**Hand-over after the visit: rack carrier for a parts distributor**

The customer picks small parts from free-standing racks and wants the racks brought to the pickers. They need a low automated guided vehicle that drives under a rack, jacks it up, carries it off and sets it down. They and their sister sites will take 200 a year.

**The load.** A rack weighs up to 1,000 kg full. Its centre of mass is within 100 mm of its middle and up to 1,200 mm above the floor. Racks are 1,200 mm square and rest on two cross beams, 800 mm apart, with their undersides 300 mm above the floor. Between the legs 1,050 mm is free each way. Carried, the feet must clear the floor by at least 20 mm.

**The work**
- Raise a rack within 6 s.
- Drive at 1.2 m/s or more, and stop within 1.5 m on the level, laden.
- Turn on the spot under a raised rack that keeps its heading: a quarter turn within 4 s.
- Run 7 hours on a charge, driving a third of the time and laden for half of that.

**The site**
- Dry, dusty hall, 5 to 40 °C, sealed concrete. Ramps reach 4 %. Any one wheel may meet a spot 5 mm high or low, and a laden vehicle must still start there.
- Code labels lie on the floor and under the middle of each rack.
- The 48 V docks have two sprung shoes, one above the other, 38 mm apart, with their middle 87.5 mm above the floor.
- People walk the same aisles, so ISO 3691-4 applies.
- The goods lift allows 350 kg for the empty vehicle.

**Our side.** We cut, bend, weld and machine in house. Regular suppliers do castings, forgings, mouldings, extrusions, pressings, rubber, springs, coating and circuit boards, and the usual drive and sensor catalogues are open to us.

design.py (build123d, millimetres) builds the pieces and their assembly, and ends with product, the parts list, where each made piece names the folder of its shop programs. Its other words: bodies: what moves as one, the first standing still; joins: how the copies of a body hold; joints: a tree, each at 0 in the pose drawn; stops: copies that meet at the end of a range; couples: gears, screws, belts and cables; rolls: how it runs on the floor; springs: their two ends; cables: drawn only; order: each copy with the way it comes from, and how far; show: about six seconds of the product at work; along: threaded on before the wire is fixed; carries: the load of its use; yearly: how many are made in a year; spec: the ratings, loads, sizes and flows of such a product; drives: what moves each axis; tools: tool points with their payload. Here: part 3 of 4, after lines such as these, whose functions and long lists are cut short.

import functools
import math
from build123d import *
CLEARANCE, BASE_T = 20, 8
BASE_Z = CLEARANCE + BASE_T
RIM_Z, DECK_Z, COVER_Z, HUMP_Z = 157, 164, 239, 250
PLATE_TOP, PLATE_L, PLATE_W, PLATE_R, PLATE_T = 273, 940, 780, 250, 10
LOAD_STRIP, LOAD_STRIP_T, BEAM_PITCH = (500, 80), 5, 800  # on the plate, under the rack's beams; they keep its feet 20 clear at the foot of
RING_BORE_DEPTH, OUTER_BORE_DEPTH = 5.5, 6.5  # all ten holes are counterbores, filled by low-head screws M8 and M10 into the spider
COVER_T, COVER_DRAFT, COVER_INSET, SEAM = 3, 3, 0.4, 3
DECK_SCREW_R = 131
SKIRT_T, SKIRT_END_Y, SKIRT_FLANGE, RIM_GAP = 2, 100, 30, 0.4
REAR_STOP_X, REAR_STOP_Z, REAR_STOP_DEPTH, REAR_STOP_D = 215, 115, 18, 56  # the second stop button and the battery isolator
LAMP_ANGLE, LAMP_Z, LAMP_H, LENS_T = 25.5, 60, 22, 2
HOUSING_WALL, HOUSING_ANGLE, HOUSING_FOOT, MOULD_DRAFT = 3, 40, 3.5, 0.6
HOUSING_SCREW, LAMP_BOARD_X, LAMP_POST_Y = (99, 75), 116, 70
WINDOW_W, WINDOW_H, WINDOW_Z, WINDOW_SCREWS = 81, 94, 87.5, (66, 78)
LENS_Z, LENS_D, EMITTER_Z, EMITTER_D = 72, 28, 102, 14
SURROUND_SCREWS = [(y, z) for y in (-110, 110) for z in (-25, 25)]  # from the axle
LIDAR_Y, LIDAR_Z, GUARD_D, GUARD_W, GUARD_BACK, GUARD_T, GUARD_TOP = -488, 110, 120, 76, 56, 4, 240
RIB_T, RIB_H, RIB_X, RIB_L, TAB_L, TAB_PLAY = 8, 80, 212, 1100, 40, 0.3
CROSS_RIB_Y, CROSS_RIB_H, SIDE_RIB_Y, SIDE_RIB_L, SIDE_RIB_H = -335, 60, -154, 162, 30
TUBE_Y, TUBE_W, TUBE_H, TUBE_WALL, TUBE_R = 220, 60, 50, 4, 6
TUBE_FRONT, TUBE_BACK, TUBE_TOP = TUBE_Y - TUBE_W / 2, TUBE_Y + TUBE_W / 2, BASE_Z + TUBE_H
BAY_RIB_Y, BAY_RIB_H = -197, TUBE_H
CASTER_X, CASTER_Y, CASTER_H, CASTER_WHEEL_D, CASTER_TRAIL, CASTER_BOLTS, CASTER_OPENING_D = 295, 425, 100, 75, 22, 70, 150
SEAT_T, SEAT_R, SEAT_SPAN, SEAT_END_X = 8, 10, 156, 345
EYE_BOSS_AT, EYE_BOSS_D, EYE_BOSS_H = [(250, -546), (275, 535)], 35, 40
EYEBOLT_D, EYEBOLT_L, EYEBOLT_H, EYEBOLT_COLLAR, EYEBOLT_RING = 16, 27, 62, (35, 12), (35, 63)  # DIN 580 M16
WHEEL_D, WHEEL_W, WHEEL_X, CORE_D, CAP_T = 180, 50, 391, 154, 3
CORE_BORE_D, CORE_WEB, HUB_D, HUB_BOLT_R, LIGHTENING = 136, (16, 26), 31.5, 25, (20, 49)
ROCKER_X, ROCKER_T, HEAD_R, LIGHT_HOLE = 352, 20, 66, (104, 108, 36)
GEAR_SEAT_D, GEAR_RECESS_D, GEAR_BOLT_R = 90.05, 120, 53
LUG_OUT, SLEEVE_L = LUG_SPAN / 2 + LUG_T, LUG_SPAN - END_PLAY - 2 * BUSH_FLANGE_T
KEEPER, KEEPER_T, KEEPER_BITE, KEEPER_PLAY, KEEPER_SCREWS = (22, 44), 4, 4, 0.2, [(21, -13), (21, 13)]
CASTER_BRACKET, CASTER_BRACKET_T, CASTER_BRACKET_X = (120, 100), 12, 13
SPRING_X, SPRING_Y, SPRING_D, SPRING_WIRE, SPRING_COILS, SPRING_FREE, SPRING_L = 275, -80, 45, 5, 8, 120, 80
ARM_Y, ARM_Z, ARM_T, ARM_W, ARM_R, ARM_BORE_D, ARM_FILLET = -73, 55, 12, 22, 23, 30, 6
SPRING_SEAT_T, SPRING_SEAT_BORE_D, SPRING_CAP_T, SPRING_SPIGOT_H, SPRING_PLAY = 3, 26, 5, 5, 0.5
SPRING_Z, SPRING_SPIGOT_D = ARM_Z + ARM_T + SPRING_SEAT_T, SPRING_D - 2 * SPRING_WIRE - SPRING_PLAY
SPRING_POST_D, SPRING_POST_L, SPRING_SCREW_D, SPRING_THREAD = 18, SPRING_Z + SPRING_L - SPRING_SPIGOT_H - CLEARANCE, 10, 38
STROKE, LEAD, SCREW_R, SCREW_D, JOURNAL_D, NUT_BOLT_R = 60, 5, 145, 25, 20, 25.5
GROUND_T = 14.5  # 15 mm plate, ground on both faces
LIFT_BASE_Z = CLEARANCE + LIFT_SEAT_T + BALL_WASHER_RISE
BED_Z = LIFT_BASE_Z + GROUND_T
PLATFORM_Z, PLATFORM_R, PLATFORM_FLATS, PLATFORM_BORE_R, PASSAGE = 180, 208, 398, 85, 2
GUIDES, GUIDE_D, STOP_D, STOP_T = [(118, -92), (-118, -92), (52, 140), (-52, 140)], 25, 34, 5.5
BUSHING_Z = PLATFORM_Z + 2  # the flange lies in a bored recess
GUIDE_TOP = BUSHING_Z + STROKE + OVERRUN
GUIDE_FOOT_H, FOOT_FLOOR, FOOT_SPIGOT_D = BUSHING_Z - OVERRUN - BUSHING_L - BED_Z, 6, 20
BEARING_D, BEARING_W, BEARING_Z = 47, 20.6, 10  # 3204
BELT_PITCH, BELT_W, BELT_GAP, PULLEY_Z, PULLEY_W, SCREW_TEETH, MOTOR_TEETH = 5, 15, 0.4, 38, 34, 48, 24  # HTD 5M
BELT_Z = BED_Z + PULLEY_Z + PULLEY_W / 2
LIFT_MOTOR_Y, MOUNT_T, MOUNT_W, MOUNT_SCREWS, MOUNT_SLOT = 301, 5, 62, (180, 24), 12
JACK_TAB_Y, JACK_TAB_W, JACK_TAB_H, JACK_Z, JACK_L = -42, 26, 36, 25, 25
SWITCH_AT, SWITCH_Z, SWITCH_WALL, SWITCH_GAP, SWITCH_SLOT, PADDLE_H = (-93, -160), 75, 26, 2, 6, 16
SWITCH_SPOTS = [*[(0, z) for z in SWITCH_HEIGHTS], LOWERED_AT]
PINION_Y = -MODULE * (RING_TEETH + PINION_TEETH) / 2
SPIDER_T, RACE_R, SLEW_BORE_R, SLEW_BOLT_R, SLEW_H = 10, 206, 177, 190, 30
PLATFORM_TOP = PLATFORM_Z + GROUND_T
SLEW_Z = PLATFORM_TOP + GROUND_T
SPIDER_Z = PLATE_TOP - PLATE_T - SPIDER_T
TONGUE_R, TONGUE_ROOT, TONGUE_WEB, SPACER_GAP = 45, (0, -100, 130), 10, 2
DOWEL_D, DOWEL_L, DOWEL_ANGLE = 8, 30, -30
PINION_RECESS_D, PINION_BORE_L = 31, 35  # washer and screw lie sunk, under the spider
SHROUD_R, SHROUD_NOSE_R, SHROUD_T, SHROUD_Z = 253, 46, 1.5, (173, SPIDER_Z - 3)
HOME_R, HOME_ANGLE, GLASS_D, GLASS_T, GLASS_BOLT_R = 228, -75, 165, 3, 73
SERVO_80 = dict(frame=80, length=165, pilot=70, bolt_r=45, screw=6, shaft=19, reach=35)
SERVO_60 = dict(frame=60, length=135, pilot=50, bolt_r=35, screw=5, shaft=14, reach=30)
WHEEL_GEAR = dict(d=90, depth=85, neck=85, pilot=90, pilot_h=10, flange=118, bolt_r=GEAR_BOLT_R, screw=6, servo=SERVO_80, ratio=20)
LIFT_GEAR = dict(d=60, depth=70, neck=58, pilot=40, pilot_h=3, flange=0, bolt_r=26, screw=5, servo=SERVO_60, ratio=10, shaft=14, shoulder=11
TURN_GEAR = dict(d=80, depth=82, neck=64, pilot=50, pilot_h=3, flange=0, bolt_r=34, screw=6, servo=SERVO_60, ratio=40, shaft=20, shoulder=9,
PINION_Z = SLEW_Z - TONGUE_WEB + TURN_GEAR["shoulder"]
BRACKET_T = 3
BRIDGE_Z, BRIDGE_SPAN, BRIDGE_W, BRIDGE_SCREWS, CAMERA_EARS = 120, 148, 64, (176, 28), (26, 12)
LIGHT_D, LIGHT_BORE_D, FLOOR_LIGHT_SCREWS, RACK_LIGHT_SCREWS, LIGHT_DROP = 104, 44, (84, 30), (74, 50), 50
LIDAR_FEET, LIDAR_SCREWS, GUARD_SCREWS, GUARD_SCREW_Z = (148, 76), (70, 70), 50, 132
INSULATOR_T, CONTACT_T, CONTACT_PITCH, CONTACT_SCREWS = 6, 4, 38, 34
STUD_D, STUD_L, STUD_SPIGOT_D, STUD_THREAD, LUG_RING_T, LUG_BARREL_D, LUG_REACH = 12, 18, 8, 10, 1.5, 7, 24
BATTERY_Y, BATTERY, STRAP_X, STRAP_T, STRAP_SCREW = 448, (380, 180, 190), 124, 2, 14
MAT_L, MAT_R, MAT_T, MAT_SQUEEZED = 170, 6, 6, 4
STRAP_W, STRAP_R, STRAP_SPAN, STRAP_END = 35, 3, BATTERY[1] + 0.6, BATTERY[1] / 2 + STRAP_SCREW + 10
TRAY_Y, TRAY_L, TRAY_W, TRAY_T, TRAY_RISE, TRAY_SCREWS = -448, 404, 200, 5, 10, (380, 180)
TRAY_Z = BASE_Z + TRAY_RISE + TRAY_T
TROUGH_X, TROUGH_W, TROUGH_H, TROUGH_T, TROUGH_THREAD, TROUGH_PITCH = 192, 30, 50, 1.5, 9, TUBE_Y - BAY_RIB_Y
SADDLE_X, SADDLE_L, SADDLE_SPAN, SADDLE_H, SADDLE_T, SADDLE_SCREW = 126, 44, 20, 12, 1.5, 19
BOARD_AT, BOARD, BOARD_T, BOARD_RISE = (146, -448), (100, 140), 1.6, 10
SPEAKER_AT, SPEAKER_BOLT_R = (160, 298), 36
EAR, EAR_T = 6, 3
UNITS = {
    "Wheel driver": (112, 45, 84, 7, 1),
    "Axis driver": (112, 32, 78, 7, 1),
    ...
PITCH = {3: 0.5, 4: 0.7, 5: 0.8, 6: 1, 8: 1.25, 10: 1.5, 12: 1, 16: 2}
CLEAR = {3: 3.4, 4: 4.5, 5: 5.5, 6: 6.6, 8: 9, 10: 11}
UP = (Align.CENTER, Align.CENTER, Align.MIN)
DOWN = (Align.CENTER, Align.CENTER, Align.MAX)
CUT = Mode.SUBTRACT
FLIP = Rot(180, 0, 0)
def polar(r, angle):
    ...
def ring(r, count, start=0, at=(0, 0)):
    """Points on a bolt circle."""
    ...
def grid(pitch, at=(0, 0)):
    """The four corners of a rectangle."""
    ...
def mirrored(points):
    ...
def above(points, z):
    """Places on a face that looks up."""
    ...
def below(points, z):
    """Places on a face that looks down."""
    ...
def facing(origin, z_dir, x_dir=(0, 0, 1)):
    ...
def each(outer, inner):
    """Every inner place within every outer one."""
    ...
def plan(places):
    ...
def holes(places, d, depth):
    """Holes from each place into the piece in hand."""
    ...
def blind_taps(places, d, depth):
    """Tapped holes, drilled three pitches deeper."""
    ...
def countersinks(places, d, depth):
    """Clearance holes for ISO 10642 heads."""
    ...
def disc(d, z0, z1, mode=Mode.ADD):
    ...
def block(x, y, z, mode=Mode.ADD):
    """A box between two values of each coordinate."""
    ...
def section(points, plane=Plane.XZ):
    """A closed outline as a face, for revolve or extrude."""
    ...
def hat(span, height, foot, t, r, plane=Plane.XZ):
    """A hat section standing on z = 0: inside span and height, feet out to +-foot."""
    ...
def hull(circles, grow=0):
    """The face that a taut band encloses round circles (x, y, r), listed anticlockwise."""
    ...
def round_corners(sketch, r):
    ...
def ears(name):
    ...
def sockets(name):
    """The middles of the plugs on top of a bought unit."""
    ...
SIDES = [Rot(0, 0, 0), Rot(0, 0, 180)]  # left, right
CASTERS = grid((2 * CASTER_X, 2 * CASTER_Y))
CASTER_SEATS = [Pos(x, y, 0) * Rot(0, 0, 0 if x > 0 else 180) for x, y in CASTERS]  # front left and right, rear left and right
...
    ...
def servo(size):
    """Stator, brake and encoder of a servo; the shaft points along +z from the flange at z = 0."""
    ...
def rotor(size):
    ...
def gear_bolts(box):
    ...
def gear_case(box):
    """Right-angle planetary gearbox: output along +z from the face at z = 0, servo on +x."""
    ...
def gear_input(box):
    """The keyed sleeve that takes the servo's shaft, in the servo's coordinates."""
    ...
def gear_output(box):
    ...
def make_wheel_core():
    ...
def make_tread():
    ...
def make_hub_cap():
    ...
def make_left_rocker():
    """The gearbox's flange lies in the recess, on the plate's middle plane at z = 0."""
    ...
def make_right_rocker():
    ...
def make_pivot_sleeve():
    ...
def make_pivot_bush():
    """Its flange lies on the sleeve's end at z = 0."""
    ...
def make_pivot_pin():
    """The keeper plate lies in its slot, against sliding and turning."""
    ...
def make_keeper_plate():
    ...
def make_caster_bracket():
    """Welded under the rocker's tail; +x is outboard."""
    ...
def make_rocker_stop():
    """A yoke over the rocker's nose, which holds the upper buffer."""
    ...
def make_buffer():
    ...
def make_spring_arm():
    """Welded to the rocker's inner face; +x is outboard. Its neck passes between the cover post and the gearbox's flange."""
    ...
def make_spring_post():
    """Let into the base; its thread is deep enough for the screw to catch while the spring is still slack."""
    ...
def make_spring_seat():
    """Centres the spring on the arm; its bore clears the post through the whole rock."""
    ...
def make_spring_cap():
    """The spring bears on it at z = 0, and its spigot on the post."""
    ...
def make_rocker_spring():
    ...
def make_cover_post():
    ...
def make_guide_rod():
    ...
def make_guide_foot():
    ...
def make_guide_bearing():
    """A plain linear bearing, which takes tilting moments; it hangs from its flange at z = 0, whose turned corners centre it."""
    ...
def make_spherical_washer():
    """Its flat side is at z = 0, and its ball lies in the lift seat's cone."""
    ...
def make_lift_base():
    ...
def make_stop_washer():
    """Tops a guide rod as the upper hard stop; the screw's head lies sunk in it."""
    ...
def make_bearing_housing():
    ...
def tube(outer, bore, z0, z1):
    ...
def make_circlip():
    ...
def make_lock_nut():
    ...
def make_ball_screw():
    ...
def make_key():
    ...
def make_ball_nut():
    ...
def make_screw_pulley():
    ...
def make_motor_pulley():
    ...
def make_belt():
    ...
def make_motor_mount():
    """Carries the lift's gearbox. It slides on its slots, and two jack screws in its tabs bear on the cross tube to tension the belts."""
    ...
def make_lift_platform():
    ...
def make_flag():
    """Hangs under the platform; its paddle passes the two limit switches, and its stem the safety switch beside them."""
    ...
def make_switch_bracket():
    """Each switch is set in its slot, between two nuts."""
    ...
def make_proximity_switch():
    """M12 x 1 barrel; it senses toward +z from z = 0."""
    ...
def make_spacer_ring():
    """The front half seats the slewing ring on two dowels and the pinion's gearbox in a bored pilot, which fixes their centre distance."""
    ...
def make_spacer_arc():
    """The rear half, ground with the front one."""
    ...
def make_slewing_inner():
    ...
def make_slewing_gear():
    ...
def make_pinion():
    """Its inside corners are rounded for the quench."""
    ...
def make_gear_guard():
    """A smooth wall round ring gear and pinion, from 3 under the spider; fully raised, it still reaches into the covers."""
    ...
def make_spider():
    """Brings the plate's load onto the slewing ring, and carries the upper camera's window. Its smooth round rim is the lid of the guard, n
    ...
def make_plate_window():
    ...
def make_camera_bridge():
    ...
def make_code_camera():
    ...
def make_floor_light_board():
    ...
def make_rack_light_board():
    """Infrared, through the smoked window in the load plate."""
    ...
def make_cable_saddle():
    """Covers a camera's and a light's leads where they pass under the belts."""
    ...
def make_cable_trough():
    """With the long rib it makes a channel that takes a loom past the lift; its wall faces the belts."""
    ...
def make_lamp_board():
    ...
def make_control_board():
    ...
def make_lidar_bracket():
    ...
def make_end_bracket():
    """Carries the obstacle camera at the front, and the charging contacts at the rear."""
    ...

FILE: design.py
def make_obstacle_camera():
    with BuildPart() as camera:
        block((-40, 40), (-46, 46), (-BRACKET_T - 26, -BRACKET_T))
        fillet(camera.edges().filter_by(Axis.Z), 5)
        for z, r in ((LENS_Z, LENS_D / 2), (EMITTER_Z, EMITTER_D / 2)):
            lens = [(0, -BRACKET_T), (r, -BRACKET_T), (r, 4), (0.8 * r, 4), (0.7 * r, 1.5), (0, 3.5)]
            revolve(section(lens, Plane.XZ.offset(WINDOW_Z - z)), Axis((0, z - WINDOW_Z, 0), (0, 0, 1)))
        add_sockets(OBSTACLE_SOCKET)
        holes(above(grid(WINDOW_SCREWS), -BRACKET_T), 4, 10)
    return camera.part


def make_charging_insulator():
    with BuildPart() as plate:
        with BuildSketch():
            RectangleRounded(WINDOW_W + 15, WINDOW_H + 14, 4)
        extrude(amount=INSULATOR_T)
        holes(above(grid(WINDOW_SCREWS) + grid((CONTACT_SCREWS, CONTACT_PITCH)), INSULATOR_T), CLEAR[4], INSULATOR_T)
        holes(above([(0, side * CONTACT_PITCH / 2) for side in (-1, 1)], INSULATOR_T), STUD_D + 1, INSULATOR_T)
    return plate.part


def make_charging_contact():
    with BuildPart() as contact:
        with BuildSketch():
            RectangleRounded(56, 24, 4)
        extrude(amount=CONTACT_T)
        countersinks(above(mirrored([(CONTACT_SCREWS / 2, 0)]), CONTACT_T), 4, CONTACT_T)
        holes([Pos(0, 0, CONTACT_T)], STUD_SPIGOT_D + 0.1, CONTACT_T)
    return contact.part


def make_contact_stud():
    """Brazed into the contact. The cable's lug is screwed to its end, metal on metal, so that no plastic and no screw is in the current's path."""
    with BuildPart() as stud:
        disc(STUD_SPIGOT_D, 0, CONTACT_T)
        disc(STUD_D, -STUD_L, 0)
        blind_taps(below([(0, 0)], -STUD_L), 6, STUD_THREAD)
    return stud.part


LUG_MOUTH = facing((LUG_REACH, 0, LUG_BARREL_D / 2), (1, 0, 0))


def make_cable_lug():
    with BuildPart() as lug:
        extrude(hull([(0, 0, STUD_D / 2), (LUG_REACH - 12, 0, LUG_BARREL_D / 2 - 0.5)]), LUG_RING_T, dir=(0, 0, 1))
        with Locations(LUG_MOUTH):
            Cylinder(LUG_BARREL_D / 2 - 0.1, 14, align=DOWN)
        disc(6.4, 0, LUG_RING_T, CUT)
    return lug.part


BATTERY_POSTS = [(x, -40) for x in (-165, -80, -30, 30, 80)]  # plus, minus, charge plus, charge minus, management bus


def make_battery():
    length, width, height = BATTERY
    with BuildPart() as battery:
        Box(length, width, height, align=UP)
        fillet(battery.edges().filter_by(Axis.X), 4)
        with Locations(*above(BATTERY_POSTS, height)):
            Box(22, 30, 16, align=UP)
        with BuildSketch(Plane.XY.offset(height)):
            with Locations((0, 40)):
                SlotOverall(130, 34)
        extrude(amount=-14, mode=CUT)
        block((-65, 65), (35, 45), (height - 6, height))  # carrying handle
    return battery.part


def make_battery_mat():
    """A foam strip under each strap, which squeezes it by a third."""
    with BuildPart() as mat:
        with BuildSketch():
            RectangleRounded(STRAP_W, MAT_L, MAT_R)
        extrude(amount=MAT_T)
    return mat.part


def make_battery_strap():
    with BuildPart() as strap:
        extrude(hat(STRAP_SPAN, BATTERY[2] + MAT_SQUEEZED, STRAP_END, STRAP_T, STRAP_R, Plane.YZ), STRAP_W / 2, both=True)
        holes(above([(0, s * (BATTERY[1] / 2 + STRAP_SCREW)) for s in (-1, 1)], STRAP_T), CLEAR[6], STRAP_T)
    return strap.part


def make_electronics_tray():
    with BuildPart() as tray:
        with BuildSketch() as outline:
            with Locations((0, TRAY_Y)):
                Rectangle(TRAY_L, TRAY_W)
            with Locations((0, LIDAR_Y - 20)):
                Rectangle(180, 172, mode=CUT)
            round_corners(outline, 5)
        extrude(amount=TRAY_T)
        holes(above(grid(TRAY_SCREWS, (0, TRAY_Y)), TRAY_T), CLEAR[5], TRAY_T)
        holes(above([p for name in ON_TRAY for p in plan(UNIT_SCREWS[name])], TRAY_T), 4, TRAY_T)
        holes(above(BOARD_SCREWS, TRAY_T), 3, TRAY_T)
    return tray.part


PLUG_H = 8


def unit(name, fins=0):
    """A bought case on two screw ears, with its plugs on top and cooling fins on its sides."""
    length, width, height, columns, rows = UNITS[name]
    with BuildPart() as case:
        Box(length, width, height, align=UP)
        fillet(case.edges().filter_by(Axis.Z), 2)
        Box(length + 4 * EAR, min(width - 4, 30), EAR_T, align=UP)
        with Locations(*above(sockets(name), height)):
            Box(min(length / columns - 2, 18), min(width / rows - 2, width - 12, 20), PLUG_H, align=UP)
        if fins:
            with Locations(*above([(x, side * width / 2) for side in (-1, 1) for x in [(k + 1) * length / (fins + 1) - length / 2 for k in range(fins)]], 8)):
                Box(4, 10, height, align=UP, mode=CUT)
        holes(above(ears(name), EAR_T), CLEAR[4], EAR_T)
    return case.part


def make_speaker():
    with BuildPart() as speaker:
        revolve(section([(0, 10), (22, 0), (29, 0), (29, 8), (17, 18), (17, 28), (0, 28)]), Axis.Z)
        for side in (-1, 1):
            block((-7, 7), (side * 25, side * (SPEAKER_BOLT_R + 6)), (0, EAR_T))
        add_sockets(SPEAKER_SOCKET)
        holes(above(ring(SPEAKER_BOLT_R, 2, 90), EAR_T), CLEAR[4], EAR_T)
    return speaker.part


# ---------------------------------------------------------------- standard fasteners

HEADS = {  # diameter, height and key of the head
    "ISO4762": {3: (5.5, 3, 2.5), 4: (7, 4, 3), 5: (8.5, 5, 4), 6: (10, 6, 5), 8: (13, 8, 6)},
    "ISO7380": {3: (5.7, 1.65, 2), 4: (7.6, 2.2, 2.5), 5: (9.5, 2.75, 3), 6: (10.5, 3.3, 4)},
    "ISO10642": {4: (8.96, 2.48, 2.5), 6: (13.44, 3.72, 4), 8: (17.92, 4.96, 5), 10: (22.4, 6.2, 6)},
    "DIN7984": {8: (13, 5, 5), 10: (16, 6, 7)},
    "TAPPING": {2.9: (5.5, 2.4, 2)},
    "Truss": {6: (14, 3.3, 4)},
}


@functools.cache
def screw(kind, d, length):
    """The head bears on z = 0 (a countersunk one ends there), and the shank points down."""
    across, height, key_size = HEADS[kind][d]
    r, tip = across / 2, min(0.12 * d, 0.6)
    if kind == "ISO10642":
        head, top = [(d / 2, -height), (r, 0), (0, 0)], 0
    elif kind in ("ISO4762", "DIN7984"):
        head, top = [(d / 2, 0), (r, 0), (r, 0.9 * height), (0.9 * r, height), (0, height)], height
    else:
        head, top = [(d / 2, 0), (r, 0), (r, 0.15 * height), (0.8 * r, 0.6 * height), (0.48 * r, height), (0, height)], height
    with BuildPart() as piece:
        revolve(section([(0, -length), (d / 2 - tip, -length), (d / 2, tip - length), *head]), Axis.Z)
        with BuildSketch(Plane.XY.offset(top)):
            RegularPolygon(key_size / 2, 6, major_radius=False)
        extrude(amount=-0.55 * height, mode=CUT)
    return piece.part


def hexagon(flats, height):
    with BuildSketch() as outline:
        RegularPolygon(flats / 2, 6, major_radius=False)
    extrude(outline.sketch, height)


def nut(d, flats, height):
    with BuildPart() as piece:
        hexagon(flats, height)
        disc(d, 0, height, CUT)
    return piece.part


def hex_bolt(d, flats, height, length):
    with BuildPart() as piece:
        hexagon(flats, height)
        disc(d, -length, 0)
    return piece.part


def make_dowel():
    with BuildPart() as pin:
        disc(DOWEL_D, 0, DOWEL_L)
        chamfer(pin.edges().filter_by(GeomType.CIRCLE), 0.8)
    return pin.part


def hex_spacer(d, flats, height, stud):
    """Male at z = 0, female on top."""
    with BuildPart() as piece:
        hexagon(flats, height)
        disc(d, -stud, 0)
        holes([Pos(0, 0, height)], d, min(height - 3, 12))
    return piece.part


# ---------------------------------------------------------------- assembly

SCREWS_AT = above(BALL_SCREWS, BED_Z)
MOTOR_PULLEY_AT = LIFT_GEAR_AT * Pos(0, 0, LIFT_GEAR["shoulder"])
CAMERAS = each([BRIDGE_AT], [Pos(0, 0, BRIDGE_Z + BRACKET_T), Pos(0, 0, BRIDGE_Z) * FLIP])  # rack, floor
LIGHTS = each(CAMERAS, [Pos(0, 0, LIGHT_DROP)])
LIGHT_POSTS = [camera * p for camera, screws in zip(CAMERAS, (RACK_LIGHT_SCREWS, FLOOR_LIGHT_SCREWS)) for p in above(grid(screws), 0)]
*LIMIT_SWITCHES, LOWERED_SWITCH = [FLAG_AT * facing((x, -SWITCH_GAP, z), (0, 1, 0)) for x, z in SWITCH_SPOTS]
SWITCH_NUTS = each([*LIMIT_SWITCHES, LOWERED_SWITCH], [Pos(0, 0, SWITCH_GAP - SWITCH_WALL), Pos(0, 0, SWITCH_GAP - SWITCH_WALL - BRACKET_T) * FLIP])
HOME_SWITCH = Pos(*polar(HOME_R, HOME_ANGLE), SPIDER_Z - SLEW_H - 8)  # 2 under its target's head
CONTACTS = each([REAR_FACE], above([(0, side * CONTACT_PITCH / 2) for side in (1, -1)], INSULATOR_T))
CHARGE_LUGS = [contact * Pos(0, 0, -STUD_L) * Rot(180, 0, turn) for contact, turn in zip(CONTACTS, (0, 180))]
MOUNT_FEET = above(grid(MOUNT_SCREWS, (0, LIFT_MOTOR_Y)), BASE_Z + MOUNT_T)
EYE_BOSSES = above(mirrored(EYE_BOSS_AT), CLEARANCE)
EYEBOLTS = [Pos(x, y, CLEARANCE + EYE_BOSS_H) * Rot(0, 0, math.degrees(math.atan2(y, x))) for x, y in plan(EYE_BOSSES)]  # each ring lies in the plane of its sling leg
COVER_SCREWS = above(COVER_POSTS, COVER_Z)
LIDAR_AT = Pos(0, LIDAR_Y, LIDAR_Z)
BATTERY_AT = Pos(0, BATTERY_Y, BASE_Z + MAT_SQUEEZED)


def set_at(places, piece):
    return [place * piece for place in places]


if __name__ == "__main__":
    cap, button, sunk = (functools.partial(screw, kind) for kind in ("ISO4762", "ISO7380", "ISO10642"))
    assembly = Compound(children=[
        make_base_plate(),  # Base plate-1
        *set_at([Pos(side * RIB_X, 0, BASE_Z) * Rot(0, 0, 90) for side in (1, -1)], make_long_rib()),  # Long rib
        Pos(0, CROSS_RIB_Y, BASE_Z) * make_cross_rib(),  # Cross rib-1
        Pos(0, BAY_RIB_Y, BASE_Z) * make_bay_rib(),  # Bay rib-1
        Pos(0, TUBE_Y, BASE_Z + TUBE_H / 2) * make_cross_tube(),  # Cross tube-1
        *set_at(LUGS, make_pivot_lug()),  # Pivot lug
        Pos(0, 0, CLEARANCE) * make_camera_collar(),  # Camera collar-1
        *set_at(above(BALL_SCREWS, CLEARANCE), make_lift_seat()),  # Lift seat
        *set_at(SIDE_RIBS, make_side_rib()),  # Side rib
        *set_at(END_STOPS, make_battery_stop()),  # Battery stop
        *set_at(EYE_BOSSES, make_eye_boss()),  # Eye boss
        *set_at(each(CASTER_SEATS[:2], [Pos(0, 0, BASE_Z)]), make_caster_seat()),  # Caster seat
        *set_at(above(CASTERS, 0), make_caster_plate()),  # Caster plate
        *set_at(above(CASTERS, 0), make_caster_fork()),  # Caster fork
        *set_at([facing((x, y + CASTER_TRAIL, CASTER_WHEEL_D / 2), (1, 0, 0)) for x, y in CASTERS], make_caster_wheels()),  # Caster wheels
        *set_at(each(CASTER_SEATS[:2], above(grid((CASTER_BOLTS, CASTER_BOLTS)), CASTER_H + SEAT_T)), cap(8, 16)),  # Caster screw
        *set_at(EYEBOLTS, make_eyebolt()),  # Lifting eye

        ROCKERS[0] * make_left_rocker(),  # Left rocker-1
        ROCKERS[1] * make_right_rocker(),  # Right rocker-1
        *set_at(PIVOTS, make_pivot_sleeve()),  # Pivot sleeve
        *set_at(each(PIVOTS, [Pos(0, 0, SLEEVE_L / 2), Pos(0, 0, -SLEEVE_L / 2) * FLIP]), make_pivot_bush()),  # Pivot bush
        *set_at(PIVOTS, make_pivot_pin()),  # Pivot pin
        *set_at(each(PIVOTS, [Pos(0, 0, LUG_OUT)]), make_keeper_plate()),  # Keeper plate
        *set_at(each(PIVOTS, above(KEEPER_SCREWS, LUG_OUT + KEEPER_T)), cap(6, 16)),  # Keeper screw
        *set_at(each(CASTER_SEATS[2:], [Pos(0, 0, CASTER_H)]), make_caster_bracket()),  # Caster bracket
        *set_at(each(CASTER_SEATS[2:], above(grid((CASTER_BOLTS, CASTER_BOLTS)), CASTER_H + CASTER_BRACKET_T)), cap(8, 20)),  # Rear caster screw
        *set_at(BUFFERS, make_buffer()),  # Buffer
        *set_at(YOKES, make_rocker_stop()),  # Rocker stop
        *set_at(YOKE_FEET, cap(8, 16)),  # Rocker stop screw
        *set_at(SPRING_ARMS, make_spring_arm()),  # Spring arm
        *set_at(above(SPRINGS, CLEARANCE), make_spring_post()),  # Spring post
        *set_at(above(SPRINGS, ARM_Z + ARM_T), make_spring_seat()),  # Spring seat
        *set_at(above(SPRINGS, SPRING_Z), make_rocker_spring()),  # Rocker spring
        *set_at(above(SPRINGS, SPRING_Z + SPRING_L), make_spring_cap()),  # Spring cap
        *set_at(above(SPRINGS, SPRING_Z + SPRING_L + SPRING_CAP_T), hex_bolt(SPRING_SCREW_D, 16, 6.4, 45)),  # Spring screw
        *set_at(WHEEL_GEARS, gear_case(WHEEL_GEAR)),  # Wheel gearbox
        *set_at(WHEEL_GEARS, gear_output(WHEEL_GEAR)),  # Wheel gearbox output
        *set_at(WHEEL_MOTORS, gear_input(WHEEL_GEAR)),  # Wheel gearbox input
        *set_at(each(WHEEL_GEARS, above(ring(GEAR_BOLT_R, 6), ROCKER_T / 2)), cap(6, 20)),  # Wheel gearbox screw
        *set_at(WHEEL_MOTORS, servo(SERVO_80)),  # Wheel motor
        *set_at(WHEEL_MOTORS, rotor(SERVO_80)),  # Wheel rotor
        *set_at(each(WHEEL_MOTORS, motor_screws(SERVO_80)), cap(6, 20)),  # Wheel motor screw
        *set_at(WHEELS, make_wheel_core()),  # Wheel core
        *set_at(WHEELS, make_tread()),  # Tread
        *set_at(each(WHEELS, above(ring(HUB_BOLT_R, 8), CORE_WEB[1])), cap(6, 20)),  # Wheel screw
        *set_at(each(WHEELS, [Pos(0, 0, WHEEL_W)]), make_hub_cap()),  # Hub cap

        Pos(0, 0, LIFT_BASE_Z) * make_lift_base(),  # Lift base-1
        *set_at(above(BALL_SCREWS, LIFT_BASE_Z), make_spherical_washer()),  # Spherical washer
        *set_at(below(BALL_SCREWS, CLEARANCE), sunk(10, 25)),  # Lift base screw
        *set_at(SCREWS_AT, make_bearing_housing()),  # Bearing housing
        *set_at(each(SCREWS_AT, [Pos(0, 0, BEARING_Z)]), tube(BEARING_D, 34.1, 0, BEARING_W)),  # Bearing outer ring
        *set_at(each(SCREWS_AT, [Pos(0, 0, BEARING_Z)]), tube(34, JOURNAL_D, 0, BEARING_W)),  # Bearing inner ring
        *set_at(each(SCREWS_AT, [Pos(0, 0, BEARING_Z + BEARING_W)]), make_circlip()),  # Circlip
        *set_at(SCREWS_AT, make_ball_screw()),  # Ball screw
        *set_at(SCREWS_AT, make_key()),  # Key
        *set_at(SCREWS_AT, make_screw_pulley()),  # Screw pulley
        *set_at(each(SCREWS_AT, [Pos(0, 0, BEARING_Z - 6)]), make_lock_nut()),  # Lock nut
        *set_at(above(BALL_SCREWS, PLATFORM_Z), make_ball_nut()),  # Ball nut
        *set_at(below(CUP_BOLTS, LIFT_BASE_Z), sunk(6, 25)),  # Housing screw
        *set_at(above(GUIDES, BED_Z), make_guide_foot()),  # Guide foot
        *set_at(above(GUIDES, BED_Z + FOOT_FLOOR), make_guide_rod()),  # Guide rod
        *set_at(below(GUIDES, LIFT_BASE_Z), sunk(8, 35)),  # Rod screw
        *set_at(above(GUIDES, GUIDE_TOP), make_stop_washer()),  # Stop washer
        *set_at(above(GUIDES, GUIDE_TOP + STOP_T), sunk(8, 20)),  # Stop screw
        MOUNT_AT * make_motor_mount(),  # Motor mount-1
        *set_at(MOUNT_FEET, tube(12, 6.4, 0, 1.6)),  # Mount washer
        *set_at(each(MOUNT_FEET, [Pos(0, 0, 1.6)]), cap(6, 14)),  # Mount screw
        *set_at([facing((x, TUBE_BACK + JACK_L, BASE_Z + JACK_Z), (0, 1, 0)) for x, _ in plan(JACKS)], hex_bolt(6, 10, 4, JACK_L)),  # Jack screw
        *set_at(each([MOUNT_AT], JACKS), nut(6, 10, 5.2)),  # Jack nut
        LIFT_GEAR_AT * gear_case(LIFT_GEAR),  # Lift gearbox-1
        LIFT_GEAR_AT * gear_output(LIFT_GEAR),  # Lift gearbox output-1
        LIFT_MOTOR_AT * gear_input(LIFT_GEAR),  # Lift gearbox input-1
        *set_at(each([LIFT_GEAR_AT], above(gear_bolts(LIFT_GEAR), MOUNT_T)), cap(5, 16)),  # Lift gearbox screw
        *set_at([LIFT_MOTOR_AT, TURN_MOTOR_AT], servo(SERVO_60)),  # Axis motor
        *set_at([LIFT_MOTOR_AT, TURN_MOTOR_AT], rotor(SERVO_60)),  # Axis rotor
        *set_at(each([LIFT_MOTOR_AT, TURN_MOTOR_AT], motor_screws(SERVO_60)), cap(5, 20)),  # Axis motor screw
        MOTOR_PULLEY_AT * make_motor_pulley(),  # Motor pulley-1
        MOTOR_PULLEY_AT * Pos(0, 0, PULLEY_W) * tube(22, CLEAR[5], 0, 3),  # Pulley washer-1
        MOTOR_PULLEY_AT * Pos(0, 0, PULLEY_W + 3) * cap(5, 16),  # Pulley screw-1
        *set_at([Pos(0, 0, BELT_Z + side * (BELT_W + BELT_GAP) / 2) for side in (-1, 1)], make_belt()),  # Belt
        Pos(0, 0, PLATFORM_Z) * make_lift_platform(),  # Lift platform-1
        *set_at(above(GUIDES, BUSHING_Z), make_guide_bearing()),  # Guide bearing
        *set_at(below(GUIDE_BOLTS, BUSHING_Z - 3), cap(5, 12)),  # Guide bearing screw
        *set_at(above(NUT_BOLTS, PLATFORM_TOP), cap(6, 25)),  # Ball nut screw
        FLAG_AT * Pos(0, 0, PLATFORM_Z) * make_flag(),  # Flag-1
        *set_at(below(FLAG_SCREWS, PLATFORM_Z - 2), cap(4, 10)),  # Flag screw
        SWITCH_BRACKET_AT * make_switch_bracket(),  # Switch bracket-1
        *set_at(above(SWITCH_FEET, BASE_Z + BRACKET_T), cap(5, 10)),  # Switch bracket screw
        *set_at(LIMIT_SWITCHES, make_proximity_switch()),  # Proximity switch
        *set_at([LOWERED_SWITCH, HOME_SWITCH], make_proximity_switch()),  # Safety switch
        *set_at(SWITCH_NUTS + below(plan([HOME_SWITCH]), PLATFORM_TOP), nut(12, 17, 4)),  # Switch nut

        TURN_GEAR_AT * gear_case(TURN_GEAR),  # Turn gearbox-1
        TURN_GEAR_AT * gear_output(TURN_GEAR),  # Turn gearbox output-1

        TURN_MOTOR_AT * gear_input(TURN_GEAR),  # Turn gearbox input-1
        *set_at(each([TURN_GEAR_AT], above(gear_bolts(TURN_GEAR), TONGUE_WEB)), cap(6, 25)),  # Turn gearbox screw
        Pos(0, PINION_Y, PINION_Z) * make_pinion(),  # Pinion-1
        Pos(0, PINION_Y, PINION_Z + PINION_BORE_L) * tube(28, CLEAR[6], 0, 3),  # Pinion washer-1
        Pos(0, PINION_Y, PINION_Z + PINION_BORE_L + 3) * button(6, 16),  # Pinion screw-1
        Pos(0, 0, PLATFORM_TOP) * make_gear_guard(),  # Gear guard-1
        *set_at(each([Pos(0, 0, PLATFORM_TOP)], each(SHROUD_EARS, [Pos(0, 0, SHROUD_T)])), button(4, 10)),  # Gear guard screw
        Pos(0, 0, PLATFORM_TOP) * make_spacer_ring(),  # Spacer ring-1
        Pos(0, 0, PLATFORM_TOP) * make_spacer_arc(),  # Spacer arc-1
        *set_at(above(DOWELS, PLATFORM_TOP), make_dowel()),  # Dowel
        Pos(0, 0, SLEW_Z) * make_slewing_inner(),  # Slewing inner ring-1
        Pos(0, 0, SLEW_Z) * make_slewing_gear(),  # Slewing gear-1
        *set_at(below(HOME_TARGETS, SPIDER_Z - SLEW_H), cap(6, 10)),  # Home target
        *set_at(above(SLEW_BOLTS, SLEW_Z + SLEW_H), cap(8, 55)),  # Slewing screw
        Pos(0, 0, SPIDER_Z) * make_spider(),  # Spider-1
        *set_at(above(SPIDER_BOLTS, SPIDER_Z + SPIDER_T), sunk(8, 25)),  # Spider screw
        Pos(0, 0, SPIDER_Z - GLASS_T) * make_plate_window(),  # Plate window-1
        *set_at(below(ring(GLASS_BOLT_R, 4, 45), SPIDER_Z - GLASS_T), button(4, 10)),  # Plate window screw
        Pos(0, 0, PLATE_TOP - PLATE_T) * make_load_plate(),  # Load plate-1
        *set_at(above([(0, side * BEAM_PITCH / 2) for side in (-1, 1)], PLATE_TOP), make_load_strip()),  # Load strip
        *set_at(above(RING_BOLTS, PLATE_TOP - RING_BORE_DEPTH), screw("DIN7984", 8, 14)),  # Plate screw
        *set_at(above(OUTER_BOLTS, PLATE_TOP - OUTER_BORE_DEPTH), screw("DIN7984", 10, 12)),  # Outer plate screw

        BRIDGE_AT * Pos(0, 0, BED_Z) * make_camera_bridge(),  # Camera bridge-1
        *set_at(above(BRIDGE_FEET, BED_Z + BRACKET_T), cap(5, 10)),  # Bridge screw
        *set_at(CAMERAS, make_code_camera()),  # Code camera
        *set_at(each(CAMERAS, above(mirrored([CAMERA_EARS]), 3)), cap(3, 6)),  # Code camera screw
        *set_at(LIGHT_POSTS, hex_spacer(3, 5.5, LIGHT_DROP, 6)),  # Light spacer
        LIGHTS[0] * make_rack_light_board(),  # Rack light board-1
        LIGHTS[1] * make_floor_light_board(),  # Floor light board-1
        *set_at(each(LIGHT_POSTS, [Pos(0, 0, LIGHT_DROP + BOARD_T)]), cap(3, 6)),  # Light screw
        *set_at(above(mirrored([(SADDLE_X, 0)]), BED_Z), make_cable_saddle()),  # Cable saddle
        *set_at(TROUGHS, make_cable_trough()),  # Cable trough
        *set_at(above(SADDLE_FEET, BED_Z + SADDLE_T) + above(mirrored([(TROUGH_X, BAY_RIB_Y), (TROUGH_X, TUBE_Y)]), TUBE_TOP + TROUGH_T), button(4, 8)),  # Cable way screw
        Pos(0, LIDAR_Y, BASE_Z) * make_lidar_bracket(),  # Lidar bracket-1
        *set_at(above(grid(LIDAR_FEET, (0, LIDAR_Y)), BASE_Z + BRACKET_T), cap(5, 10)),  # Lidar bracket screw
        LIDAR_AT * make_lidar(),  # Lidar-1
        LIDAR_AT * make_lidar_head(),  # Lidar head-1
        *set_at(each([LIDAR_AT], below(grid(LIDAR_SCREWS), -BRACKET_T)), cap(5, 10)),  # Lidar screw
        make_lidar_guard(),  # Lidar guard-1
        *set_at([facing((s * GUARD_SCREWS / 2, LIDAR_Y + GUARD_BACK, GUARD_SCREW_Z), (0, 1, 0)) for s in (-1, 1)], cap(5, 12)),  # Guard screw
        *set_at(WALLS, make_end_bracket()),  # End bracket
        *set_at(WALL_FEET, cap(5, 10)),  # End bracket screw
        FRONT_FACE * make_obstacle_camera(),  # Obstacle camera-1
        FRONT_FACE * make_camera_window(),  # Camera window-1
        *set_at(each([FRONT_FACE], above(grid(WINDOW_SCREWS), 3)), button(4, 12)),  # Camera window screw
        REAR_FACE * make_charging_insulator(),  # Charging insulator-1
        *set_at(each([REAR_FACE], above(grid(WINDOW_SCREWS), INSULATOR_T)), button(4, 16)),  # Insulator screw
        *set_at(CONTACTS, make_charging_contact()),  # Charging contact
        *set_at(CONTACTS, make_contact_stud()),  # Contact stud
        *set_at(CHARGE_LUGS, make_cable_lug()),  # Cable lug
        *set_at(each(CHARGE_LUGS, [Pos(0, 0, LUG_RING_T)]), tube(12, 6.4, 0, 0.5)),  # Lug washer
        *set_at(each(CHARGE_LUGS, [Pos(0, 0, LUG_RING_T + 0.5)]), cap(6, 10)),  # Lug screw
        *set_at(each(CONTACTS, above(mirrored([(CONTACT_SCREWS / 2, 0)]), CONTACT_T)), sunk(4, 16)),  # Contact screw
        *set_at(each([REAR_FACE], below(grid(WINDOW_SCREWS), -BRACKET_T) + below(grid((CONTACT_SCREWS, CONTACT_PITCH)), 0)), nut(4, 7, 3.2)),  # Charging nut
        *set_at(above(mirrored([(STRAP_X, BATTERY_Y)]), BASE_Z), make_battery_mat()),  # Battery mat
        BATTERY_AT * make_battery(),  # Battery-1
        *set_at(above(mirrored([(STRAP_X, BATTERY_Y)]), BASE_Z), make_battery_strap()),  # Battery strap
        *set_at(above(STRAP_FEET, BASE_Z + STRAP_T), cap(6, 10)),  # Strap screw
        *set_at(above(grid(TRAY_SCREWS, (0, TRAY_Y)), BASE_Z), hex_spacer(5, 8, TRAY_RISE, 7)),  # Tray spacer
        Pos(0, 0, BASE_Z + TRAY_RISE) * make_electronics_tray(),  # Electronics tray-1
        *set_at(above(grid(TRAY_SCREWS, (0, TRAY_Y)), TRAY_Z), cap(5, 10)),  # Tray screw
        *set_at(above(BOARD_SCREWS, TRAY_Z), hex_spacer(3, 5.5, BOARD_RISE, 6)),  # Board spacer
        Pos(*BOARD_AT, TRAY_Z + BOARD_RISE) * make_control_board(),  # Control board-1
        *set_at(above(BOARD_SCREWS, TRAY_Z + BOARD_RISE + BOARD_T), cap(3, 6)),  # Board screw
        *set_at(UNIT_AT["Wheel driver"], unit("Wheel driver", 11)),  # Wheel driver
        *set_at(UNIT_AT["Axis driver"], unit("Axis driver", 11)),  # Axis driver
        *set_at(UNIT_AT["Computer"], unit("Computer", 13)),  # Computer
        *set_at(UNIT_AT["Ethernet switch"], unit("Ethernet switch")),  # Ethernet switch
        *set_at(UNIT_AT["Safety relay"], unit("Safety relay")),  # Safety relay
        *set_at(UNIT_AT["Converter"], unit("Converter", 11)),  # Converter
        *set_at(UNIT_AT["Distribution block"], unit("Distribution block")),  # Distribution block
        *set_at(UNIT_AT["Fuse"], unit("Fuse")),  # Fuse
        *set_at(UNIT_AT["Contactor"], unit("Contactor")),  # Contactor
        *set_at(UNIT_AT["Wireless client"], unit("Wireless client")),  # Wireless client
        *set_at(UNIT_AT["Inertial sensor"], unit("Inertial sensor")),  # Inertial sensor
        Pos(*SPEAKER_AT, BASE_Z) * make_speaker(),  # Speaker-1
        *set_at([p for name in ON_BASE for p in UNIT_SCREWS[name]] + above(ring(SPEAKER_BOLT_R, 2, 90, SPEAKER_AT), BASE_Z + EAR_T), cap(4, 10)),  # Unit screw
        *set_at([p for name in ON_TRAY for p in UNIT_SCREWS[name]], cap(4, 8)),  # Tray unit screw

        *set_at(CORNERS, make_corner_housing()),  # Corner housing
        *set_at(HOUSING_SCREWS, cap(5, 10)),  # Corner screw
        *set_at(each(CORNERS, [Pos(DECK_SCREW_R, 0, DECK_Z - COVER_T)]), tube(7, 6, -6, 0)),  # Deck insert
        *set_at(each(CORNERS, [Pos(0, 0, LAMP_Z)]), make_lamp_lens()),  # Lamp lens
        *set_at(each(CORNERS, [LAMP_BOARD_AT]), make_lamp_board()),  # Lamp board
        *set_at(each(each(CORNERS, [LAMP_BOARD_AT]), below(mirrored([(LAMP_POST_Y, 0)]), 0)), screw("TAPPING", 2.9, 9.5)),  # Lamp screw
        *set_at(BUTTON_AT["start"], make_start_button()),  # Start button
        *set_at(BUTTON_AT["stop"], make_stop_button()),  # Stop button
        *set_at(BUTTON_AT["reset"], make_reset_button()),  # Reset button
        *set_at(BUTTON_AT["selector"], make_selector()),  # Selector
        *set_at(each(BUTTON_AT["start"], [Pos(0, 0, -HOUSING_WALL) * FLIP]), nut(19, 22, 3)),  # Start button nut
        *set_at([*each(each(CORNERS, BUTTONS[1:]), [Pos(0, 0, -HOUSING_WALL) * FLIP]), REAR_STOP * Pos(0, 0, -SKIRT_T) * FLIP, ISOLATOR_AT], nut(22, 26, 4)),  # Button nut
        ISOLATOR_AT * make_isolator(),  # Isolator-1
        make_front_skirt(),  # Front skirt-1
        make_rear_skirt(),  # Rear skirt-1
        *set_at(each([REAR_STOP, ISOLATOR_AT], [Pos(0, 0, REAR_STOP_DEPTH - SKIRT_T) * FLIP]), make_stop_bracket()),  # Stop bracket
        *set_at(above(FLANGE_SCREWS, BASE_Z + SKIRT_T), button(5, 8)),  # Skirt screw
        *set_at(PANELS, make_side_panel()),  # Side panel
        *set_at(SURROUNDS, make_wheel_surround()),  # Wheel surround
        *set_at(each(SURROUNDS, below(SURROUND_SCREWS, 0)), tube(4, 3, -4, 0)),  # Surround insert
        *set_at(each(SURROUNDS, below(SURROUND_SCREWS, -SKIRT_T)), button(3, 6)),  # Surround screw
        *set_at(SIDES, make_bumper()),  # Bumper
        *set_at(above(COVER_POSTS, BASE_Z), make_cover_post()),  # Cover post
        *set_at(below(COVER_POSTS, CLEARANCE), sunk(6, 20)),  # Post screw
        make_front_cover(),  # Front cover-1
        make_rear_cover(),  # Rear cover-1
        *set_at(DECK_SCREWS + COVER_SCREWS, screw("Truss", 6, 10)),  # Cover screw
    ])


# ---------------------------------------------------------------- product

FRAME_PAINT, ZINC, STEEL, BLACK = "black paint", "zinc steel", "steel", "black plastic"
S355, S235, C45 = "structural steel S355", "mild steel S235", "steel C45"
X, Y, Z = [1, 0, 0], [0, 1, 0], [0, 0, 1]
UNDER = [0, 0, -1]


def made(name, material, finish, **more):
    return {name: {"folder": name.lower().replace(" ", "_"), "material": material, "finish": finish, **more}}


def bought(name, what, grams, finish, material="steel", **more):
    return {name: {"bought": what, "grams": grams, "finish": finish, "material": material, **more}}


def standard(what, *names, **more):
    return {name: {"bought": what, **more} for name in names}


def threads(places, d, depth, male=False, pitch=None):
    """The threads of a bought part, each from its place along -z."""
    return [{"male": male, "d": d, "pitch": pitch or PITCH[d], "from": list(p.position), "to": list((p * Pos(0, 0, -depth)).position)} for p in places]


def gearbox(name, box, what, grams):
    """Case, output and input of one bought gearbox."""
    seat = motor_seat(box)
    case = threads(above(gear_bolts(box), 0), box["screw"], 10 if box["flange"] else 16)
    case += threads([p * FLIP for p in each([seat], motor_bolts(box["servo"]))], box["servo"]["screw"], 14)
    if box["flange"]:
        output = threads(above(ring(HUB_BOLT_R, 8), WHEEL_X - WHEEL_W / 2 + CORE_WEB[0] - ROCKER_X), 6, 14)
    else:
        output = threads([Pos(0, 0, box["reach"])], box["screw"], 16)
    return {
        **bought(name, what, grams[0], "aluminium", "aluminium", threads=case),
        **bought(name + " output", what, grams[1], STEEL, threads=output),
        **bought(name + " input", what, grams[2], STEEL),
    }


def spacer(name, d, height, stud, grams):
    ends = threads([Pos()], d, stud, True) + threads([Pos(0, 0, height)], d, min(height - 3, 12))
    return bought(name, f"hex spacer M{d}x{height} male-female", grams, ZINC, threads=ends)


CASTER = "twin-wheel swivel caster, polyurethane wheels 75 mm, 500 kg at 6 km/h"
WHEEL_SERVO = "servo motor 48 V 1000 W 3.2 N m 3000 rpm, 80 mm frame, with 24 V brake and 17-bit absolute encoder, IP65"
AXIS_SERVO = "servo motor 48 V 400 W 1.27 N m 3000 rpm, 60 mm frame, with 24 V brake and 17-bit absolute encoder, IP65"
BALL_SCREW = "ball screw SFU2505 with wipers, end machined and flange tapped to order"
THRUST_BEARING = "double-row angular contact ball bearing 3204-2RS 20x47x20.6"
SLEWING_RING = "four-point ball slewing ring bearing with lip seals, 198 outer teeth of module 2.5"
LIDAR = "safety laser scanner 24 V 4 W, 270 degrees, eight switched field sets"

PIECES = {
    **made("Base plate", S355, FRAME_PAINT),
    **made("Long rib", S355, FRAME_PAINT),
    **made("Cross rib", S355, FRAME_PAINT),
    **made("Bay rib", S355, FRAME_PAINT),
    **made("Camera collar", S235, FRAME_PAINT),
    **made("Side rib", S355, FRAME_PAINT),
    **made("Caster seat", S235, FRAME_PAINT),
    **made("Cross tube", S355, FRAME_PAINT),
    **made("Pivot lug", S355, FRAME_PAINT),
    **made("Lift seat", S355, FRAME_PAINT),
    **made("Battery stop", S355, FRAME_PAINT),
    **made("Eye boss", S235, FRAME_PAINT),
    **made("Left rocker", S355, FRAME_PAINT),
    **made("Right rocker", S355, FRAME_PAINT),
    **made("Pivot sleeve", S355, FRAME_PAINT),
    **made("Caster bracket", S355, FRAME_PAINT),
    **made("Pivot pin", "hardened shaft steel", STEEL),
    **made("Keeper plate", S235, ZINC),
    **made("Rocker stop", S235, ZINC),
    **made("Wheel core", "cast iron", "dark grey paint"),
    **made("Tread", "TPU", "#e07c1e rubber"),  # polyurethane of 93 Shore A
    **made("Hub cap", "ABS", "#484848 plastic"),
    **made("Buffer", "rubber NR", "black rubber"),
    **made("Lift base", S355, ZINC),
    **made("Bearing housing", C45, "blackened steel"),
    **made("Guide foot", C45, "blackened steel"),
    **made("Guide rod", "hardened shaft steel", STEEL),
    **made("Stop washer", C45, "blackened steel"),
    **made("Motor mount", S235, ZINC),
    **made("Lift platform", S355, ZINC),
    **made("Flag", "steel DC01", ZINC),
    **made("Switch bracket", S235, ZINC),
    **made("Pinion", "case-hardening steel 16MnCr5", STEEL),
    **made("Gear guard", "steel DC01", FRAME_PAINT),
    **made("Spacer ring", S355, ZINC, threads=threads([Pos(*polar(HOME_R, HOME_ANGLE), GROUND_T)], 12, GROUND_T)),
    **made("Spacer arc", S355, ZINC),
    **made("Spider", S355, "#26241f paint"),
    **made("Plate window", "acrylic", "#2b2926 plastic"),  # smoked, clear to the camera's infrared
    **made("Load plate", "aluminium 6061-T6", "#26241f paint"),
    **made("Load strip", "TPU", "black rubber"),  # hard polyurethane sheet
    **made("Camera bridge", S235, ZINC),
    **made("Floor light board", "FR4", "white plastic"),
    **made("Rack light board", "FR4", "white plastic"),
    **made("Cable saddle", "steel DC01", ZINC),
    **made("Cable trough", "aluminium 5052-H32", "aluminium"),
    **made("Lidar bracket", S235, ZINC),
    **made("Lidar guard", "aluminium 5052-H32", "#3a3a3c paint"),
    **made("End bracket", S235, FRAME_PAINT),
    **made("Camera window", "acrylic", BLACK),
    **made("Charging insulator", "phenolic laminate", BLACK),
    **made("Charging contact", "copper", "copper"),
    **made("Contact stud", "copper", "copper"),
    **made("Battery mat", "foam", "black rubber"),
    **made("Battery strap", "steel DC01", ZINC),
    **made("Electronics tray", "aluminium 5052-H32", "aluminium"),
    **made("Control board", "FR4", "green plastic"),
    **made("Corner housing", "ABS", "#484848 plastic"),
    **made("Lamp lens", "acrylic", "white plastic"),
    **made("Lamp board", "FR4", "white plastic"),
    **made("Front skirt", "steel DC01", "#484848 paint"),
    **made("Rear skirt", "steel DC01", "#484848 paint"),
    **made("Stop bracket", "steel DC01", "#484848 paint"),
    **made("Side panel", "ABS", BLACK),
    **made("Wheel surround", "ABS", "white plastic"),
    **made("Cover post", "aluminium 6061-T6", "aluminium"),
    **made("Front cover", "ABS", "white plastic"),
    **made("Rear cover", "ABS", "white plastic"),
    **made("Spring arm", S355, FRAME_PAINT),
    **made("Spring post", S235, FRAME_PAINT),
    **made("Spring seat", C45, "blackened steel"),
    **made("Spring cap", C45, "blackened steel"),
    **made("Rocker spring", "spring steel", "blackened steel"),
    **bought("Caster plate", CASTER, 800, ZINC, threads=threads(above(grid((CASTER_BOLTS, CASTER_BOLTS)), CASTER_H), 8, 10)),
    **bought("Caster fork", CASTER, 650, ZINC),
    **bought("Caster wheels", CASTER, 1000, "#e07c1e plastic"),
    **bought("Lifting eye", "eye bolt DIN 580 M16, 700 kg straight, 500 kg at 45 degrees", 280, ZINC, threads=threads([Pos()], EYEBOLT_D, EYEBOLT_L, True)),
    **bought("Pivot bush", "flanged plain bearing bush 25x28x21.5, steel-backed PTFE", 24, STEEL),
    **bought("Spherical washer", "spherical washer DIN 6319 C 10.5, hardened", 6, "blackened steel"),
    **bought("Guide bearing", "flanged plain linear bearing, self-lubricating bronze, size LMK25L", 720, STEEL),
    **gearbox("Wheel gearbox", WHEEL_GEAR, "right-angle planetary gearbox 20:1, size 90, flange output on taper rollers with lip seal, 180 N m peak, 5 kN radial", (3600, 1100, 400)),
    **gearbox("Lift gearbox", LIFT_GEAR, "right-angle planetary gearbox 10:1, size 60, keyed shaft on taper rollers, 2 kN radial", (1350, 270, 200)),
    **gearbox("Turn gearbox", TURN_GEAR, "right-angle planetary gearbox 40:1, size 80, keyed shaft on taper rollers, 130 N m peak, 4.5 kN radial at mid shaft", (3200, 580, 250)),
    **bought("Wheel motor", WHEEL_SERVO, 3100, "black paint", "aluminium"),
    **bought("Wheel rotor", WHEEL_SERVO, 900, STEEL),
    **bought("Axis motor", AXIS_SERVO, 1400, "black paint", "aluminium"),
    **bought("Axis rotor", AXIS_SERVO, 400, STEEL),
    **bought("Bearing outer ring", THRUST_BEARING, 95, STEEL),
    **bought("Bearing inner ring", THRUST_BEARING, 70, STEEL),
    **bought("Circlip", "circlip DIN 472 47x1.75", 7, "blackened steel", "spring steel", flexible=True),
    **bought("Ball screw", BALL_SCREW, 640, STEEL, threads=threads([Pos(0, 0, BEARING_Z + 1)], JOURNAL_D, BEARING_Z - 1, True, 1)),
    **bought("Ball nut", BALL_SCREW, 380, STEEL, threads=threads(above(ring(NUT_BOLT_R, 4, 45), 0), 6, 10)),
    **bought("Key", "parallel key DIN 6885 A 6x6x28", 8, STEEL),
    **bought("Lock nut", "bearing lock nut KM4 M20x1, self-locking", 20, STEEL, threads=threads([Pos(0, 0, 6)], JOURNAL_D, 6, pitch=1)),
    **bought("Screw pulley", "toothed pulley HTD 48-5M-30, one flange, bore 20 with keyway", 390, "aluminium", "aluminium"),
    **bought("Motor pulley", "flanged toothed pulley HTD 24-5M-30, bore 14 with keyway", 85, "aluminium", "aluminium"),
    **bought("Belt", "toothed belt HTD 1225-5M-15", 70, "black rubber", "rubber"),
    **bought("Pulley washer", "shaft end washer 5.5x22x3", 8, ZINC),
    **bought("Pinion washer", "shaft end washer 6.6x28x3", 14, ZINC),
    **bought("Proximity switch", "inductive proximity switch M12x1, 24 V PNP, 4 mm", 25, "chrome", "brass", threads=threads([Pos()], 12, 44, True)),
    **bought("Safety switch", "fail-safe inductive proximity switch M12x1, 24 V, 4 mm, two pulse-tested outputs, PL d", 25, "chrome", "brass", threads=threads([Pos()], 12, 44, True)),
    **bought("Switch nut", "lock nut M12x1, 17 across flats", 4, "chrome", "brass", threads=threads([Pos(0, 0, 4)], 12, 4)),
    **bought("Slewing inner ring", SLEWING_RING, 8000, STEEL),
    **bought("Slewing gear", SLEWING_RING, 13000, STEEL, threads=threads(above(SPIDER_BOLTS, SPIDER_Z - SLEW_Z), 8, 20) + threads(below(HOME_TARGETS, SPIDER_Z - SLEW_Z - SLEW_H), 6, 12)),
    **bought("Plate screw", "low head cap screw DIN 7984 M8x14", 9, "blackened steel", threads=threads([Pos()], 8, 14, True)),
    **bought("Outer plate screw", "low head cap screw DIN 7984 M10x12", 14, "blackened steel", threads=threads([Pos()], 10, 12, True)),
    **bought("Cover screw", "truss head socket screw M6x10", 5, "chrome", "stainless steel", threads=threads([Pos()], 6, 10, True)),
    **bought("Code camera", "monochrome code-reading camera for white and infrared light, 24 V 3 W, power over Ethernet", 130, "black paint", "aluminium"),
    **bought("Obstacle camera", "time-of-flight obstacle camera 24 V 6 W, power over Ethernet", 280, BLACK, "aluminium", threads=threads(above(grid(WINDOW_SCREWS), -BRACKET_T), 4, 10)),
    **bought("Lidar", LIDAR, 650, BLACK, "aluminium", threads=threads(below(grid(LIDAR_SCREWS), 0) + [facing((s * GUARD_SCREWS / 2, GUARD_BACK - GUARD_T, GUARD_SCREW_Z - LIDAR_Z), (0, 1, 0)) for s in (-1, 1)], 5, 10)),
    **bought("Lidar head", LIDAR, 200, "#281718 plastic", "PC"),
    **bought("Battery", "lithium iron phosphate battery 48 V 40 Ah with BMS protection, cell fuse, thermistors and a fused, switched charge port", 22000, "#2d4f86 paint"),
    **bought("Wheel driver", "servo driver 48 V, 30 A rated, 90 A peak, CANopen, two-channel safe torque off, brake output, encoder repeater", 650, "black paint", "aluminium"),
    **bought("Axis driver", "servo driver 48 V, 15 A rated, 45 A peak, CANopen, two-channel safe torque off, brake output, encoder repeater", 420, "black paint", "aluminium"),
    **bought("Computer", "fanless industrial computer 24 V 25 W", 1100, "grey paint", "aluminium"),
    **bought("Ethernet switch", "eight-port Ethernet switch 24 V 24 W, of which 20 W go out as power over Ethernet", 200, "blue paint"),
    **bought("Safety relay", "programmable two-channel safety relay 24 V 4 W with speed monitor for four axes and pulse-tested outputs, PL d", 280, "yellow plastic", "PA6"),
    **bought("Converter", "DC-DC converter 48 V to 24 V 240 W", 560, "aluminium", "aluminium"),
    **bought("Distribution block", "two-pole distribution block 125 A with branch fuses, two of 40 A and two of 20 A, 80 V DC", 300, "grey plastic", "PA6"),
    **bought("Fuse", "fuse holder with 100 A main fuse and 10 A logic fuse, 80 V DC", 130, BLACK, "PA6"),
    **bought("Contactor", "DC contactor 150 A with 24 V coil, mirror contact and precharge resistor", 380, BLACK, "PA6"),
    **bought("Isolator", "battery isolator switch 48 V 150 A with removable key", 170, "#e01818 plastic", "PA6", threads=threads([Pos(0, 0, 8)], 22, 8 + SKIRT_T, True, 1)),
    **bought("Cable lug", "crimp cable lug 6 mm2 M6, tinned", 4, ZINC, "copper"),
    **bought("Wireless client", "industrial wireless client 24 V 5 W with inside antennas, power over Ethernet", 260, "light grey plastic", "ABS"),
    **bought("Inertial sensor", "inertial sensor 24 V 1 W, CAN", 35, "red paint", "aluminium"),
    **bought("Speaker", "voice speaker module 24 V 3 W", 120, BLACK, "ABS"),
    **bought("Start button", "metal push button switch 19 mm, 24 V 2 A", 22, "chrome", "stainless steel", threads=threads([Pos()], 19, 30, True, 1)),
    **bought("Stop button", "emergency stop switch 22 mm, two NC contacts, 24 V 2 A", 45, "#e01818 plastic", "PA6", threads=threads([Pos()], 22, 34, True, 1)),
    **bought("Reset button", "flush push button switch 22 mm, 24 V 2 A", 30, BLACK, "PA6", threads=threads([Pos()], 22, 34, True, 1)),
    **bought("Selector", "selector switch 22 mm, 24 V 2 A", 35, "#747474 plastic", "PA6", threads=threads([Pos()], 22, 34, True, 1)),
    **bought("Start button nut", "panel nut M19x1", 3, "chrome", "brass", threads=threads([Pos(0, 0, 3)], 19, 3, pitch=1)),
    **bought("Button nut", "panel nut M22x1", 2, BLACK, "PA6", threads=threads([Pos(0, 0, 4)], 22, 4, pitch=1)),
    **bought("Bumper", "self-adhesive safety contact edge 8k2, made to length", 260, "#101010 rubber", "rubber EPDM"),
    **spacer("Light spacer", 3, LIGHT_DROP, 6, 10),
    **spacer("Board spacer", 3, BOARD_RISE, 6, 2),
    **spacer("Tray spacer", 5, TRAY_RISE, 7, 5),
    **standard("ISO4762 M3x6", "Code camera screw", "Light screw", "Board screw"),
    **standard("ISO4762 M4x8", "Tray unit screw"),
    **standard("ISO4762 M4x10", "Flag screw", "Unit screw"),
    **standard("ISO4762 M5x10", "Switch bracket screw", "Bridge screw", "Lidar bracket screw", "Lidar screw", "End bracket screw", "Tray screw", "Corner screw"),
    **standard("ISO4762 M5x12", "Guide bearing screw", "Guard screw"),
    **standard("ISO4762 M5x16", "Lift gearbox screw", "Pulley screw"),
    **standard("ISO4762 M5x20", "Axis motor screw"),
    **standard("ISO4762 M6x10", "Strap screw", "Home target", "Lug screw"),
    **standard("ISO4762 M6x14", "Mount screw"),
    **standard("ISO4762 M6x16", "Keeper screw"),
    **standard("ISO4762 M6x20", "Wheel gearbox screw", "Wheel motor screw", "Wheel screw"),
    **standard("ISO4762 M6x25", "Turn gearbox screw", "Ball nut screw"),
    **standard("ISO4762 M8x16", "Caster screw", "Rocker stop screw"),
    **standard("ISO4762 M8x20", "Rear caster screw"),
    **standard("ISO4762 M8x55", "Slewing screw"),
    **standard("ISO7380 M3x6", "Surround screw"),
    **standard("ISO7380 M4x8", "Cable way screw"),
    **standard("ISO7380 M4x10", "Plate window screw", "Gear guard screw"),
    **standard("ISO7380 M4x12", "Camera window screw", finish="blackened steel"),
    **standard("ISO7380 M4x16", "Insulator screw"),
    **standard("ISO7380 M5x8", "Skirt screw"),
    **standard("ISO7380 M6x16", "Pinion screw"),
    **standard("ISO10642 M4x16", "Contact screw"),
    **standard("ISO10642 M6x20", "Post screw"),
    **standard("ISO10642 M6x25", "Housing screw"),
    **standard("ISO10642 M8x20", "Stop screw"),
    **standard("ISO10642 M8x25", "Spider screw"),

    **standard("ISO10642 M8x35", "Rod screw"),
    **standard("ISO10642 M10x25", "Lift base screw"),
    **standard("ISO4017 M6x25", "Jack screw"),
    **standard("ISO4017 M10x45", "Spring screw"),
    **standard("TAPPING 2.9x9.5", "Lamp screw"),
    **standard("ISO4032 M4", "Charging nut"),
    **standard("ISO4032 M6", "Jack nut"),
    **standard("ISO7089 M6", "Mount washer"),
    **standard("DIN137 M6", "Lug washer"),
    **standard("ISO2338 8x30", "Dowel"),
    **standard("INSERT M3x4", "Surround insert"),
    **standard("INSERT M6x6", "Deck insert"),
}


def copies(name, count=1, batch=0):
    """The names of one batch of copies."""
    return [f"{name}-{batch * count + k + 1}" for k in range(count)]


def one(k, *names):
    return [f"{name}-{k + 1}" for name in names]


def way(place, sign=1):
    return [round(sign * v, 6) for v in Plane(place).z_dir]


def hinge(name, on, moves, place, **more):
    return {"name": name, "type": "hinge", "on": on, "moves": moves, "at": list(place.position), "axis": way(place), **more}


HANDS = ["left", "right"]
CASTER_NAMES = [f"{end} {hand} caster" for end in ("front", "rear") for hand in HANDS]
BODIES, JOINTS, COUPLES, JOINS, STOPS = {"frame": ["Base plate-1"]}, [], [], [], []
